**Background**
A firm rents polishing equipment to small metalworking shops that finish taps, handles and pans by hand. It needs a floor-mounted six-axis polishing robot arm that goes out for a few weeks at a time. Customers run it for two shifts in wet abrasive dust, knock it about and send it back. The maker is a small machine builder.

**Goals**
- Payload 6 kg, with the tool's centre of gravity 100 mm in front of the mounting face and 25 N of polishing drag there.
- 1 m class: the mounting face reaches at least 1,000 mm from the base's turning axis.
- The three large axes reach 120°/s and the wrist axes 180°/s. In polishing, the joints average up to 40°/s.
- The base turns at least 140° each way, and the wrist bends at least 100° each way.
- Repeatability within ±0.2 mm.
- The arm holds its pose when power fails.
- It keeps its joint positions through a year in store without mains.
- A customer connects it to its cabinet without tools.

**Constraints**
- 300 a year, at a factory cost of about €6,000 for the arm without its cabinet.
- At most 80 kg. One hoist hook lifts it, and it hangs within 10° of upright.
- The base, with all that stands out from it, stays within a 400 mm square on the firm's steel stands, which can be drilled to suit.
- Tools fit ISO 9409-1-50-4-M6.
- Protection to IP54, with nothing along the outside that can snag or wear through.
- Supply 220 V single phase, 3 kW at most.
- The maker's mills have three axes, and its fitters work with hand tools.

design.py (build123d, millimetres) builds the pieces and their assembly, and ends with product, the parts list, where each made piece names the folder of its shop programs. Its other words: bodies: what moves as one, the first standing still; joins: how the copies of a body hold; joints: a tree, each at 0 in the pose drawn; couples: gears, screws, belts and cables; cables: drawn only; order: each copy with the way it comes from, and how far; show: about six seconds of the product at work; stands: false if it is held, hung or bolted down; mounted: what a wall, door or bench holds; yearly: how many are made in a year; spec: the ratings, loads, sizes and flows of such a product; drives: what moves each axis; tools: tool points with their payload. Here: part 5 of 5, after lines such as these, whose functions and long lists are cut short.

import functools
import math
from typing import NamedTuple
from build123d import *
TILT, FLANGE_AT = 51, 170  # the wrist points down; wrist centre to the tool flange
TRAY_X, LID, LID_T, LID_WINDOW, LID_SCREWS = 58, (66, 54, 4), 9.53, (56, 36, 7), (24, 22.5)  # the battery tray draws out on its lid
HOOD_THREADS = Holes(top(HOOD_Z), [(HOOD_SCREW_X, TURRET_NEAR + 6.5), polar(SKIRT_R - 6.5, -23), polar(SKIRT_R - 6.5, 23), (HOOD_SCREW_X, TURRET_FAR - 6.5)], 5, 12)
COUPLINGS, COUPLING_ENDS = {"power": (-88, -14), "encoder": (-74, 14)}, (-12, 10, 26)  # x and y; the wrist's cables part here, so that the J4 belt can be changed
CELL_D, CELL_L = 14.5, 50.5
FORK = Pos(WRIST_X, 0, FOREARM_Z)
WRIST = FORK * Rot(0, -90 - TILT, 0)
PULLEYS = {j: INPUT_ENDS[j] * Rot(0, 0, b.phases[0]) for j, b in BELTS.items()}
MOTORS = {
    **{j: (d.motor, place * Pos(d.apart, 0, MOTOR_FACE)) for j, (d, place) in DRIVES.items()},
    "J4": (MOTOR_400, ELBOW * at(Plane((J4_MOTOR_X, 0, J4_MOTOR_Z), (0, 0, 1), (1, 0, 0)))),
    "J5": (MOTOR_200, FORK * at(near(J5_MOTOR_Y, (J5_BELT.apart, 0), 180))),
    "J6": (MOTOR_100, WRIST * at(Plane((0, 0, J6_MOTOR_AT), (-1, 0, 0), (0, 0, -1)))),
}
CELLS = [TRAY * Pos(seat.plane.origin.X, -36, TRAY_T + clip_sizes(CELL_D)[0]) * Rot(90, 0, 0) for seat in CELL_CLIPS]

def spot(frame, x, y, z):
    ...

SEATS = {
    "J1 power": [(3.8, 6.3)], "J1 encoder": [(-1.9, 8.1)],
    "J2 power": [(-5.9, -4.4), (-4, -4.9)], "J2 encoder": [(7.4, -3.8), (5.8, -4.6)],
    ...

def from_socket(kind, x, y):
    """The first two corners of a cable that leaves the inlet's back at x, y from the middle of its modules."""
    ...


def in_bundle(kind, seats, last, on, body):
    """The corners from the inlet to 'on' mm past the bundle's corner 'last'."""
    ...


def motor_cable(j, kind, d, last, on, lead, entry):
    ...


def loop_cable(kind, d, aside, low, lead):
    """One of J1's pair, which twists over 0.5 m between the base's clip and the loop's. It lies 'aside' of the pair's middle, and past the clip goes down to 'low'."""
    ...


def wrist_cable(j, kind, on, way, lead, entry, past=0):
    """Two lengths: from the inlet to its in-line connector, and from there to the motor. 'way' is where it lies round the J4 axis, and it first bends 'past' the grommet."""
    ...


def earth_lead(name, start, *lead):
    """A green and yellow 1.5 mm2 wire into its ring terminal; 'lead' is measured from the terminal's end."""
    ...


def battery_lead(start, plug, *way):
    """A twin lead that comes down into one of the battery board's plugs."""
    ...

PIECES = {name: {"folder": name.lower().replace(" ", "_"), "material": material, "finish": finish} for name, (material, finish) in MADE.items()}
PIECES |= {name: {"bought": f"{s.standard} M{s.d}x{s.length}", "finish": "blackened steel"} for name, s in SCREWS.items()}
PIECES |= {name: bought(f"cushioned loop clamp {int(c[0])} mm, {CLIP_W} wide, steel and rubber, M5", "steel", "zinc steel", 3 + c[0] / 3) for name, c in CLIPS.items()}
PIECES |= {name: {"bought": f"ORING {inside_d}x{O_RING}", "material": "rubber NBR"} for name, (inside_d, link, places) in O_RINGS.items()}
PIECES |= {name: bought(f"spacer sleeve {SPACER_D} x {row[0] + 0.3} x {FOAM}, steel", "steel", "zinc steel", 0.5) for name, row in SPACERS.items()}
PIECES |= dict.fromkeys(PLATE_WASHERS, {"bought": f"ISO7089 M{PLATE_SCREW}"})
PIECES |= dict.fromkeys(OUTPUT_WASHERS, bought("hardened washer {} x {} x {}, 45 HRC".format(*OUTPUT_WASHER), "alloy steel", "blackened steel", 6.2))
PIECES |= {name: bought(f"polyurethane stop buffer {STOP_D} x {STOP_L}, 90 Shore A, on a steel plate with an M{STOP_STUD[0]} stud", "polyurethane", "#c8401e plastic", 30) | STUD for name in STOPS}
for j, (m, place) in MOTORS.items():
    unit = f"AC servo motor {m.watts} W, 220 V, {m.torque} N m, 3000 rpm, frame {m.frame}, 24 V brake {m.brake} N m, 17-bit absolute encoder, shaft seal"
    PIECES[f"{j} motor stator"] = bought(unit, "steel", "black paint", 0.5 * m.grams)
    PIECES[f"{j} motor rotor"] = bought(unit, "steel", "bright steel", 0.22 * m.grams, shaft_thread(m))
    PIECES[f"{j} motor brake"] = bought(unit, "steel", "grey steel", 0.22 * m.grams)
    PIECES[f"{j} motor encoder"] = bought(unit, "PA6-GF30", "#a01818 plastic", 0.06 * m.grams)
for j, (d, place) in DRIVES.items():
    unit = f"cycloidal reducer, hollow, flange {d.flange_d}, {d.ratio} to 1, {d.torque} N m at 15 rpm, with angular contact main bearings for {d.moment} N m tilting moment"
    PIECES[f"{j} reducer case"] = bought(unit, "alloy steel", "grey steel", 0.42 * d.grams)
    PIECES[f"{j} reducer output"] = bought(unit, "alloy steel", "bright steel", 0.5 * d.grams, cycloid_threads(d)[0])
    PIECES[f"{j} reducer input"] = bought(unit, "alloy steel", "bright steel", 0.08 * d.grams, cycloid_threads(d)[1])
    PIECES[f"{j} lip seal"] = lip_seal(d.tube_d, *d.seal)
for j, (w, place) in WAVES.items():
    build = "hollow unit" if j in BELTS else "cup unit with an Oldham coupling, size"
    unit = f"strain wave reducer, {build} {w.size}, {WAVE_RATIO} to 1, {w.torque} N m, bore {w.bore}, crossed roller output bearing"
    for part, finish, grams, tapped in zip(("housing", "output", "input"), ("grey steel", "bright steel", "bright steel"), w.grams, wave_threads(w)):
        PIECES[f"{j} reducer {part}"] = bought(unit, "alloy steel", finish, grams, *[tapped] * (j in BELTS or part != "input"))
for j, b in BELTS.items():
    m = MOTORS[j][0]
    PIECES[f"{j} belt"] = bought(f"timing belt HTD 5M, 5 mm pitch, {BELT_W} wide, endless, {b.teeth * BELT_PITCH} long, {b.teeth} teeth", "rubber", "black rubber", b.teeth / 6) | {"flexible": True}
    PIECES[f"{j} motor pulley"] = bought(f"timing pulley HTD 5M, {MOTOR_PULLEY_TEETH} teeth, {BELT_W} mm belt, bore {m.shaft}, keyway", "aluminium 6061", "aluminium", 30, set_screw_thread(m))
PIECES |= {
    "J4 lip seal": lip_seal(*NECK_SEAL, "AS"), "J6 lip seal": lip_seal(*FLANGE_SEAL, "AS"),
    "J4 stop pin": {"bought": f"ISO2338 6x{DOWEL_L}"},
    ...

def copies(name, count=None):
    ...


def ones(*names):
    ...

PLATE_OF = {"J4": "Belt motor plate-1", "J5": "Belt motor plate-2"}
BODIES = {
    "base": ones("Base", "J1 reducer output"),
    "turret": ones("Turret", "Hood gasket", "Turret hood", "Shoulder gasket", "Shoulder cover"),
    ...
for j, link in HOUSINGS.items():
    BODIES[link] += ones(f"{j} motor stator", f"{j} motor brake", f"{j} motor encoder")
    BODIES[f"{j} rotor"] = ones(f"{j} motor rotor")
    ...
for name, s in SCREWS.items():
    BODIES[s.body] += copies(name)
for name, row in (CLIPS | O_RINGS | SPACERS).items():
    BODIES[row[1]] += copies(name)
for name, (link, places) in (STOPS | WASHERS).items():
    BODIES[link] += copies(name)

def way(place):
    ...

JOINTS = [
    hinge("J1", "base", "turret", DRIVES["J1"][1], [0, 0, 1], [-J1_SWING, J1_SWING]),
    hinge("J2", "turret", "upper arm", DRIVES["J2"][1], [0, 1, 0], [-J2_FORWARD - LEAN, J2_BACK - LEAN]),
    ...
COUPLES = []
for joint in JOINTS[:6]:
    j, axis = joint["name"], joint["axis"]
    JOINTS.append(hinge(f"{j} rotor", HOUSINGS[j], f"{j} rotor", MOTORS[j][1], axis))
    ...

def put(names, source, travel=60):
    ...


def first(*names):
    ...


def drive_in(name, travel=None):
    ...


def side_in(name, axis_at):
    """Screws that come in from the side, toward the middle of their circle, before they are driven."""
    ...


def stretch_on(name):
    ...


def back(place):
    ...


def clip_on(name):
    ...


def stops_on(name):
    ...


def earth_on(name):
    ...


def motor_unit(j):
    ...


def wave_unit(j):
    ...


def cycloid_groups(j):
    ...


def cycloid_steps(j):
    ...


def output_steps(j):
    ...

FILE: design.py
def belt_groups(j):
    shaft = back(MOTORS[j][1])
    return [
        {"group": f"{j} reducer", "steps": [*wave_unit(j), put(f"{j} pulley", way(PULLEYS[j]), 20), *drive_in(f"{j} pulley screw")]},
        {"group": f"{j} motor", "steps": [first(*motor_unit(j)), put(PLATE_OF[j], shaft, 40), *drive_in(f"{j} motor screw"), put(f"{j} motor pulley", shaft, 30), *drive_in(f"{j} set screw")]},
    ]


UP, DOWN, NEAR, FAR, AHEAD, BEHIND, TOOLWARD = (0, 0, 1), (0, 0, -1), (0, -1, 0), (0, 1, 0), (-1, 0, 0), (1, 0, 0), way(WRIST)
# A belt is slipped over both pulleys before its motor plate is drawn tight, and an O-ring is stretched into its groove
# The harness is threaded from the base as the links are joined, with its contacts crimped on but not yet in their inserts, and the clips are closed on it.
# Each joint stands at the middle of its range while the clips on either side of it are closed, so that the harness twists equally both ways.
# J6's leads are plugged on before its drive goes into the wrist. The gear chambers are greased before their plugs go in. None of these has a step
ORDER = [
    *cycloid_groups("J1"), *cycloid_groups("J2"), *cycloid_groups("J3"), *belt_groups("J4"), *belt_groups("J5"),
    {"group": "turret", "steps": [first("Turret"), *cycloid_steps("J1"), *clip_on("Loop clip"), *clip_on("Turret clip"), *cycloid_steps("J2"), *stops_on("J2 buffer")]},
    {"group": "upper arm", "steps": [first("Upper arm"), put(["Output dowel-2", "Output dowel-3"], NEAR, 40), *clip_on("Arm clip"), *earth_on("Arm earth"), *drive_in("Arm outlet plug")]},
    *({"group": f"{kind} coupling", "steps": [first(f"In-line {kind} socket", f"In-line {kind} plug"), put(f"Elbow clip-{k + 1}", BEHIND, 25)]} for k, kind in enumerate(COUPLINGS)),

    {"group": "elbow", "steps": [
        first("Elbow housing"), *cycloid_steps("J3"), *clip_on("J3 clip"), put("J3 buffer", FAR, 30), *drive_in("J3 buffer screw"), *stops_on("J3 fold buffer"),
        put("@J4 reducer", AHEAD, 70), put("Collar", AHEAD, 40), *drive_in("Collar screw"), put("J4 lip seal", AHEAD, 20),
        *({"put": [f"@{kind} coupling"], "path": [[0, -8, 0], [0, 0, 44], [150, 0, 0]]} for kind in ("encoder", "power")), *drive_in("Elbow clip screw"),
        {"put": ["@J4 motor"], "path": [[3, 0, 0], [0, 0, -12], [190, 0, 0]]}, {"put": ["J4 belt-1"], "in_place": "wound"}, put("J4 plate washer", BEHIND, 20), *drive_in("J4 plate screw"),
        put("J4 stop pin", AHEAD, 20), put("Neck", AHEAD, 40), stretch_on("Neck O-ring"), *drive_in("Neck screw"), put("J4 cable tube", AHEAD, 170), *drive_in("J4 tube screw"),
    ]},
    {"group": "J6 adapter", "steps": [first("J6 motor adapter"), put("J6 adapter O-ring", TOOLWARD, 10), put("J6 motor O-ring", back(WRIST), 10)]},
    {"group": "J6 drive", "steps": [
        *wave_unit("J6"), put("@J6 adapter", back(WRIST), 25), *drive_in("Adapter screw"),
        put(motor_unit("J6"), back(WRIST), 40), *drive_in("J6 motor screw"), *drive_in("J6 shaft screw", 45),
    ]},
    {"group": "trunnion", "steps": [first("Trunnion"), stretch_on("Trunnion O-ring"), put(["Wrist bearing inner ring", "Wrist bearing outer ring"], NEAR, 15)]},
    {"group": "bearing housing", "steps": [first("Bearing housing"), stretch_on("Housing O-ring")]},
    {"group": "end ring", "steps": [first("End ring"), put("J6 lip seal", back(WRIST), 20)]},
    {"group": "forearm", "steps": [
        first("Forearm fork"), put(copies("Root dowel", 2), BEHIND, 20), put("Wrist body", TOOLWARD, 160),
        put("@J5 reducer", FAR, 70), *drive_in("J5 housing screw"), *drive_in("J5 output screw", 140),
        put("@trunnion", NEAR, 60), *drive_in("Trunnion screw"), put("@bearing housing", NEAR, 45), *drive_in("Bearing housing screw"), put("Wrist grommet", NEAR, 20), *clip_on("Fork clip"),
        put("@J5 motor", FAR, 130), {"put": ["J5 belt-1"], "in_place": "wound"}, put("J5 plate washer", FAR, 20), *drive_in("J5 plate screw"),
        put("@J6 drive", TOOLWARD, 160), put("Seal ring", TOOLWARD, 30), *drive_in("Seal ring screw"), put("@end ring", TOOLWARD, 20), *drive_in("End ring screw"),
        put("Tool flange", TOOLWARD, 30), *drive_in("Flange screw"), *drive_in("Wrist plug"),
    ]},
    *({"group": f"cell {k}", "steps": [{"put": [f"Encoder cell-{k}"]}, put(f"Cell clip-{k}", NEAR, 45)]} for k in (1, 2)),
    {"group": "battery tray", "steps": [
        first("Battery tray"), put(copies("Standoff", 4), DOWN, 15), put(copies("Clinch nut", 2), DOWN, 10), put("Battery lid", FAR, 10), *drive_in("Tray screw", 10),
        put("Battery board", UP, 10), *drive_in("Board screw"), put("@cell 1", UP, 30), put("@cell 2", UP, 30), *drive_in("Cell clip screw"),
    ]},
    first("Base"), put("Output dowel-1", UP, 30), *earth_on("Base earth"), *clip_on("Base clip"), *stops_on("J1 buffer"), *drive_in("J1 outlet plug"), put("@turret", UP, 40), *output_steps("J1"),
    put("@upper arm", FAR, 50), *output_steps("J2"), put("@elbow", NEAR, 50), *output_steps("J3"), put("@forearm", AHEAD, 30), *side_in("Root screw", FORK.position),
    put("Socket gasket", FAR, 10), put("Harness inlet", FAR, 30), *drive_in("Socket screw"), put("Lid gasket", FAR, 10), put("@battery tray", FAR, 130), *drive_in("Lid screw"),
    put("Bottom gasket", DOWN, 15), put("Bottom spacer", DOWN, 15), put("Bottom plate", DOWN, 15), *drive_in("Bottom screw"),
    put("Hood gasket", UP, 140), put("Hood spacer", UP, 10), {"put": ["Turret hood-1"], "path": [[3, 0, 3], [0, 0, 90]]}, *side_in("Hood screw", (HOOD_THREADS.spots[0][0], 0, 0)),
    put("Shoulder gasket", NEAR, 70), put("Shoulder cover", NEAR, 70), *drive_in("Shoulder cover screw"),
    put("Arm gasket", FAR, 15), put("Arm cover", FAR, 20), *drive_in("Arm cover screw"),
    put("Elbow gasket", NEAR, 60), put("Elbow cover spacer", NEAR, 10), put("Elbow cover", NEAR, 60), *drive_in("Elbow cover screw"),
    put("Rear gasket", BEHIND, 100), put("Elbow rear cover", BEHIND, 100), *drive_in("Rear cover screw"),
    put("Belt lid gasket", FAR, 10), put("Belt lid", FAR, 10), *drive_in("Belt lid screw"), *drive_in("Lifting plug"),
    put("Oval gasket-1", NEAR, 20), put("Oval cover-1", NEAR, 25), *drive_in("Near cover screw"),
    put("Oval gasket-2", FAR, 25), put("Oval cover-2", FAR, 25), *drive_in("Far cover screw"),
]

# Supply, all from the control cabinet (220 V single phase, 3 kVA, a breaker before each drive; its two-channel stop circuit cuts the drives and drops the brakes).
# The cabinet's cable ends in shrouded female contacts; the robot's inlet has the pins:
#   motor rails, three phases from one servo drive each, by 18 of the 20 pins of 16 A and the orange cable of that axis:
#     J1 750 W, 4.4 A, 13 A peak and J2 1000 W, 5.8 A, 14 A peak, 0.75 mm2; J3 600 W, 3.8 A, 9 A peak, 0.5 mm2;
#     J4 400 W, 2.8 A, 5 A peak, J5 200 W, 1.6 A, 4.8 A peak and J6 100 W, 1 A, 3 A peak, 0.3 mm2
#   earth, by the two leading blades of the inlet's frame, which bonds its housing; on their terminals lie the six motors' earth cores and a 1.5 mm2 wire each to
#     the base and the upper arm; the other links are earthed by the motors that are screwed to them
#   brake rail, 24 V, 2.2 A in all, one relay output of each drive, by the 12 pins of 10 A and a pair in the same orange cable
#   encoder rail, 5 V, 0.15 A each, on 4 pairs, and an RS-485 pair to each drive's encoder input, by the 20 shielded pins and the green shielded cable of that axis
#   encoder back-up, 3.6 V, 0.3 mA, from the two cells through the battery board to the inlet's back, then by a pair in each green cable
#   J5 and J6 pass two in-line connectors in the elbow: one for 6 phases, 4 brake cores and 2 earths, and one for the two encoders' 12 cores and their shields
# The cables are robot cables for 360 degrees of twist a metre. Each is drawn as one round from plug to plug; its cores, and their splices behind the inlet, are left out
CABLES = [
    loop_cable("power", 7, 2.5, 204, [(0, 28, -48), (0, 28, 0)]),
    loop_cable("encoder", 5, -3.5, 214, [(-12, 42, -90), (0, 42, 0)]),
    motor_cable("J2", "power", 7, 4, 98, [], (0, 1, 0)),
    motor_cable("J2", "encoder", 5, 4, 124, [(-24, 0, 0)], (-1, 0, 0)),
    motor_cable("J3", "power", 5.5, 9, 58, [(0, -52, 11), (0, -12, 0)], (0, -1, 0)),
    motor_cable("J3", "encoder", 5, 9, 58, [(-12, -38, 0), (0, -10, 0)], (0, -1, 0)),
    motor_cable("J4", "power", 5, 10, 50, [(0, 20, 0)], (0, 1, 0)),
    motor_cable("J4", "encoder", 5, 10, 18, [(-24, 0, 0)], (-1, 0, 0)),
    *wrist_cable("J5", "power", 40, 225, [(62, -34, 86), (0, 0, 40)], (0, 0, 1)),
    *wrist_cable("J5", "encoder", 20, 315, [(26, -10, 32), (0, 0, 8)], (0, 0, 1)),
    *wrist_cable("J6", "power", 40, 135, [(78, -24, 4), (20, -30, -18), (0, -22, 0)], (0, -1, 0), 30),
    *wrist_cable("J6", "encoder", 20, 45, [(-24, -18, -58), (-24, 28, -28), (0, 0, -14)], (0, 0, -1), 22),
    earth_lead("Base earth", from_socket("power", -20, -10), (24, 0, 0)),
    earth_lead("Arm earth", in_bundle("power", SEATS["Arm earth"], 7, 20, "upper arm"), (8, 0, 20), (8, 0, 0)),
    *(battery_lead([spot(cell_, 0, 0, CELL_L / 2 + out) for out in (0, 7)], plug, (cell_.position.X - TRAY_X, -71, 29)) for cell_, plug in zip(CELLS, ("J1", "J2"))),
    battery_lead([p for body, p in from_socket("encoder", 13, -4)], "J3", (-58, -78, 14), (-34, -78, 18), (-20, -70, 29)),
]

product = {
    "name": "Six-axis industrial polishing robot arm",
    "yearly": 300,
    "pieces": PIECES,
    "bodies": BODIES,
    "joins": [
        *[[f"{j} lip seal-1", seat, "press"] for j, seat in (("J1", "Turret-1"), ("J2", "Turret-1"), ("J3", "Elbow housing-1"), ("J4", "Collar-1"), ("J6", "End ring-1"))],
        *[[dowel, link, "press"] for dowel, link in zip(copies("Output dowel", 3) + copies("Root dowel", 2), ["Base-1", "Upper arm-1", "Upper arm-1", "Forearm fork-1", "Forearm fork-1"])],
        ["J4 stop pin-1", "Collar-1", "press"], ["Wrist bearing inner ring-1", "Trunnion-1", "press"], ["Wrist grommet-1", "Trunnion-1", "press"],
        *[[part, "Battery tray-1", "press"] for part in copies("Standoff", 4) + copies("Clinch nut", 2)],
        *[[cell_, clip, "clamp"] for cell_, clip in zip(copies("Encoder cell", 2), copies("Cell clip"))],
        *[[f"In-line {kind} socket-1", clip, "clamp"] for kind, clip in zip(COUPLINGS, copies("Elbow clip"))],
    ],
    "joints": JOINTS,
    "couples": COUPLES,
    # Rated is the lesser of what motor and reducer give; peak is the limit set in each servo drive.
    # J1 to J3: the motor through its gearing at 80 % gives 229, 305 and 183 N m. A cycloidal reducer's torque at the same life falls with the 0.3 power of its speed,
    # so at the mean of 7.5 rpm, which is more than polishing strokes reach, those of J2 and J3 bear 300 and 148 N m.
    # J4 to J6: the motor through its belt (J6 has none), less the reducer's drag, at 85 to 90 % gives 62, 28 and 11 N m.
    "drives": [
        {"joint": j, "by": ones(f"{j} motor stator", f"{j} motor rotor"), "rated": rated, "peak": peak, "speed": speed, "brake": True}
        for j, rated, peak, speed in (("J1", 225, 450, 150), ("J2", 300, 450, 150), ("J3", 145, 240, 150), ("J4", 35, 70, 225), ("J5", 28, 56, 225), ("J6", 11, 30, 360))
    ],
    "tools": [{"on": "Tool flange-1", "at": list(spot(WRIST, 0, 0, FLANGE_AT)), "payload_kg": 6}],
    "cables": CABLES,
    "order": ORDER,
    "show": [
        {"move": {"J1": 35, "J2": -50, "J3": 40, "J5": 10}, "seconds": 1.3},
        {"move": {"J2": -72, "J3": 52, "J5": -15, "J6": 180}, "seconds": 1},
        {"move": {"J1": -30, "J4": 25, "J6": -200}, "seconds": 1.6},
        {"move": {"J1": -50, "J2": -45, "J3": 70, "J4": -110, "J5": 110}, "seconds": 1.3},
        {"move": {"J1": 0, "J2": 0, "J3": 0, "J4": 0, "J5": 0, "J6": 0}, "seconds": 1.3},
    ],
    "stands": False,
    "mounted": ["Base-1"],
    "spec": {"grams": 71000, "volts": 220, "watts": 3000, "ip": 54},
}
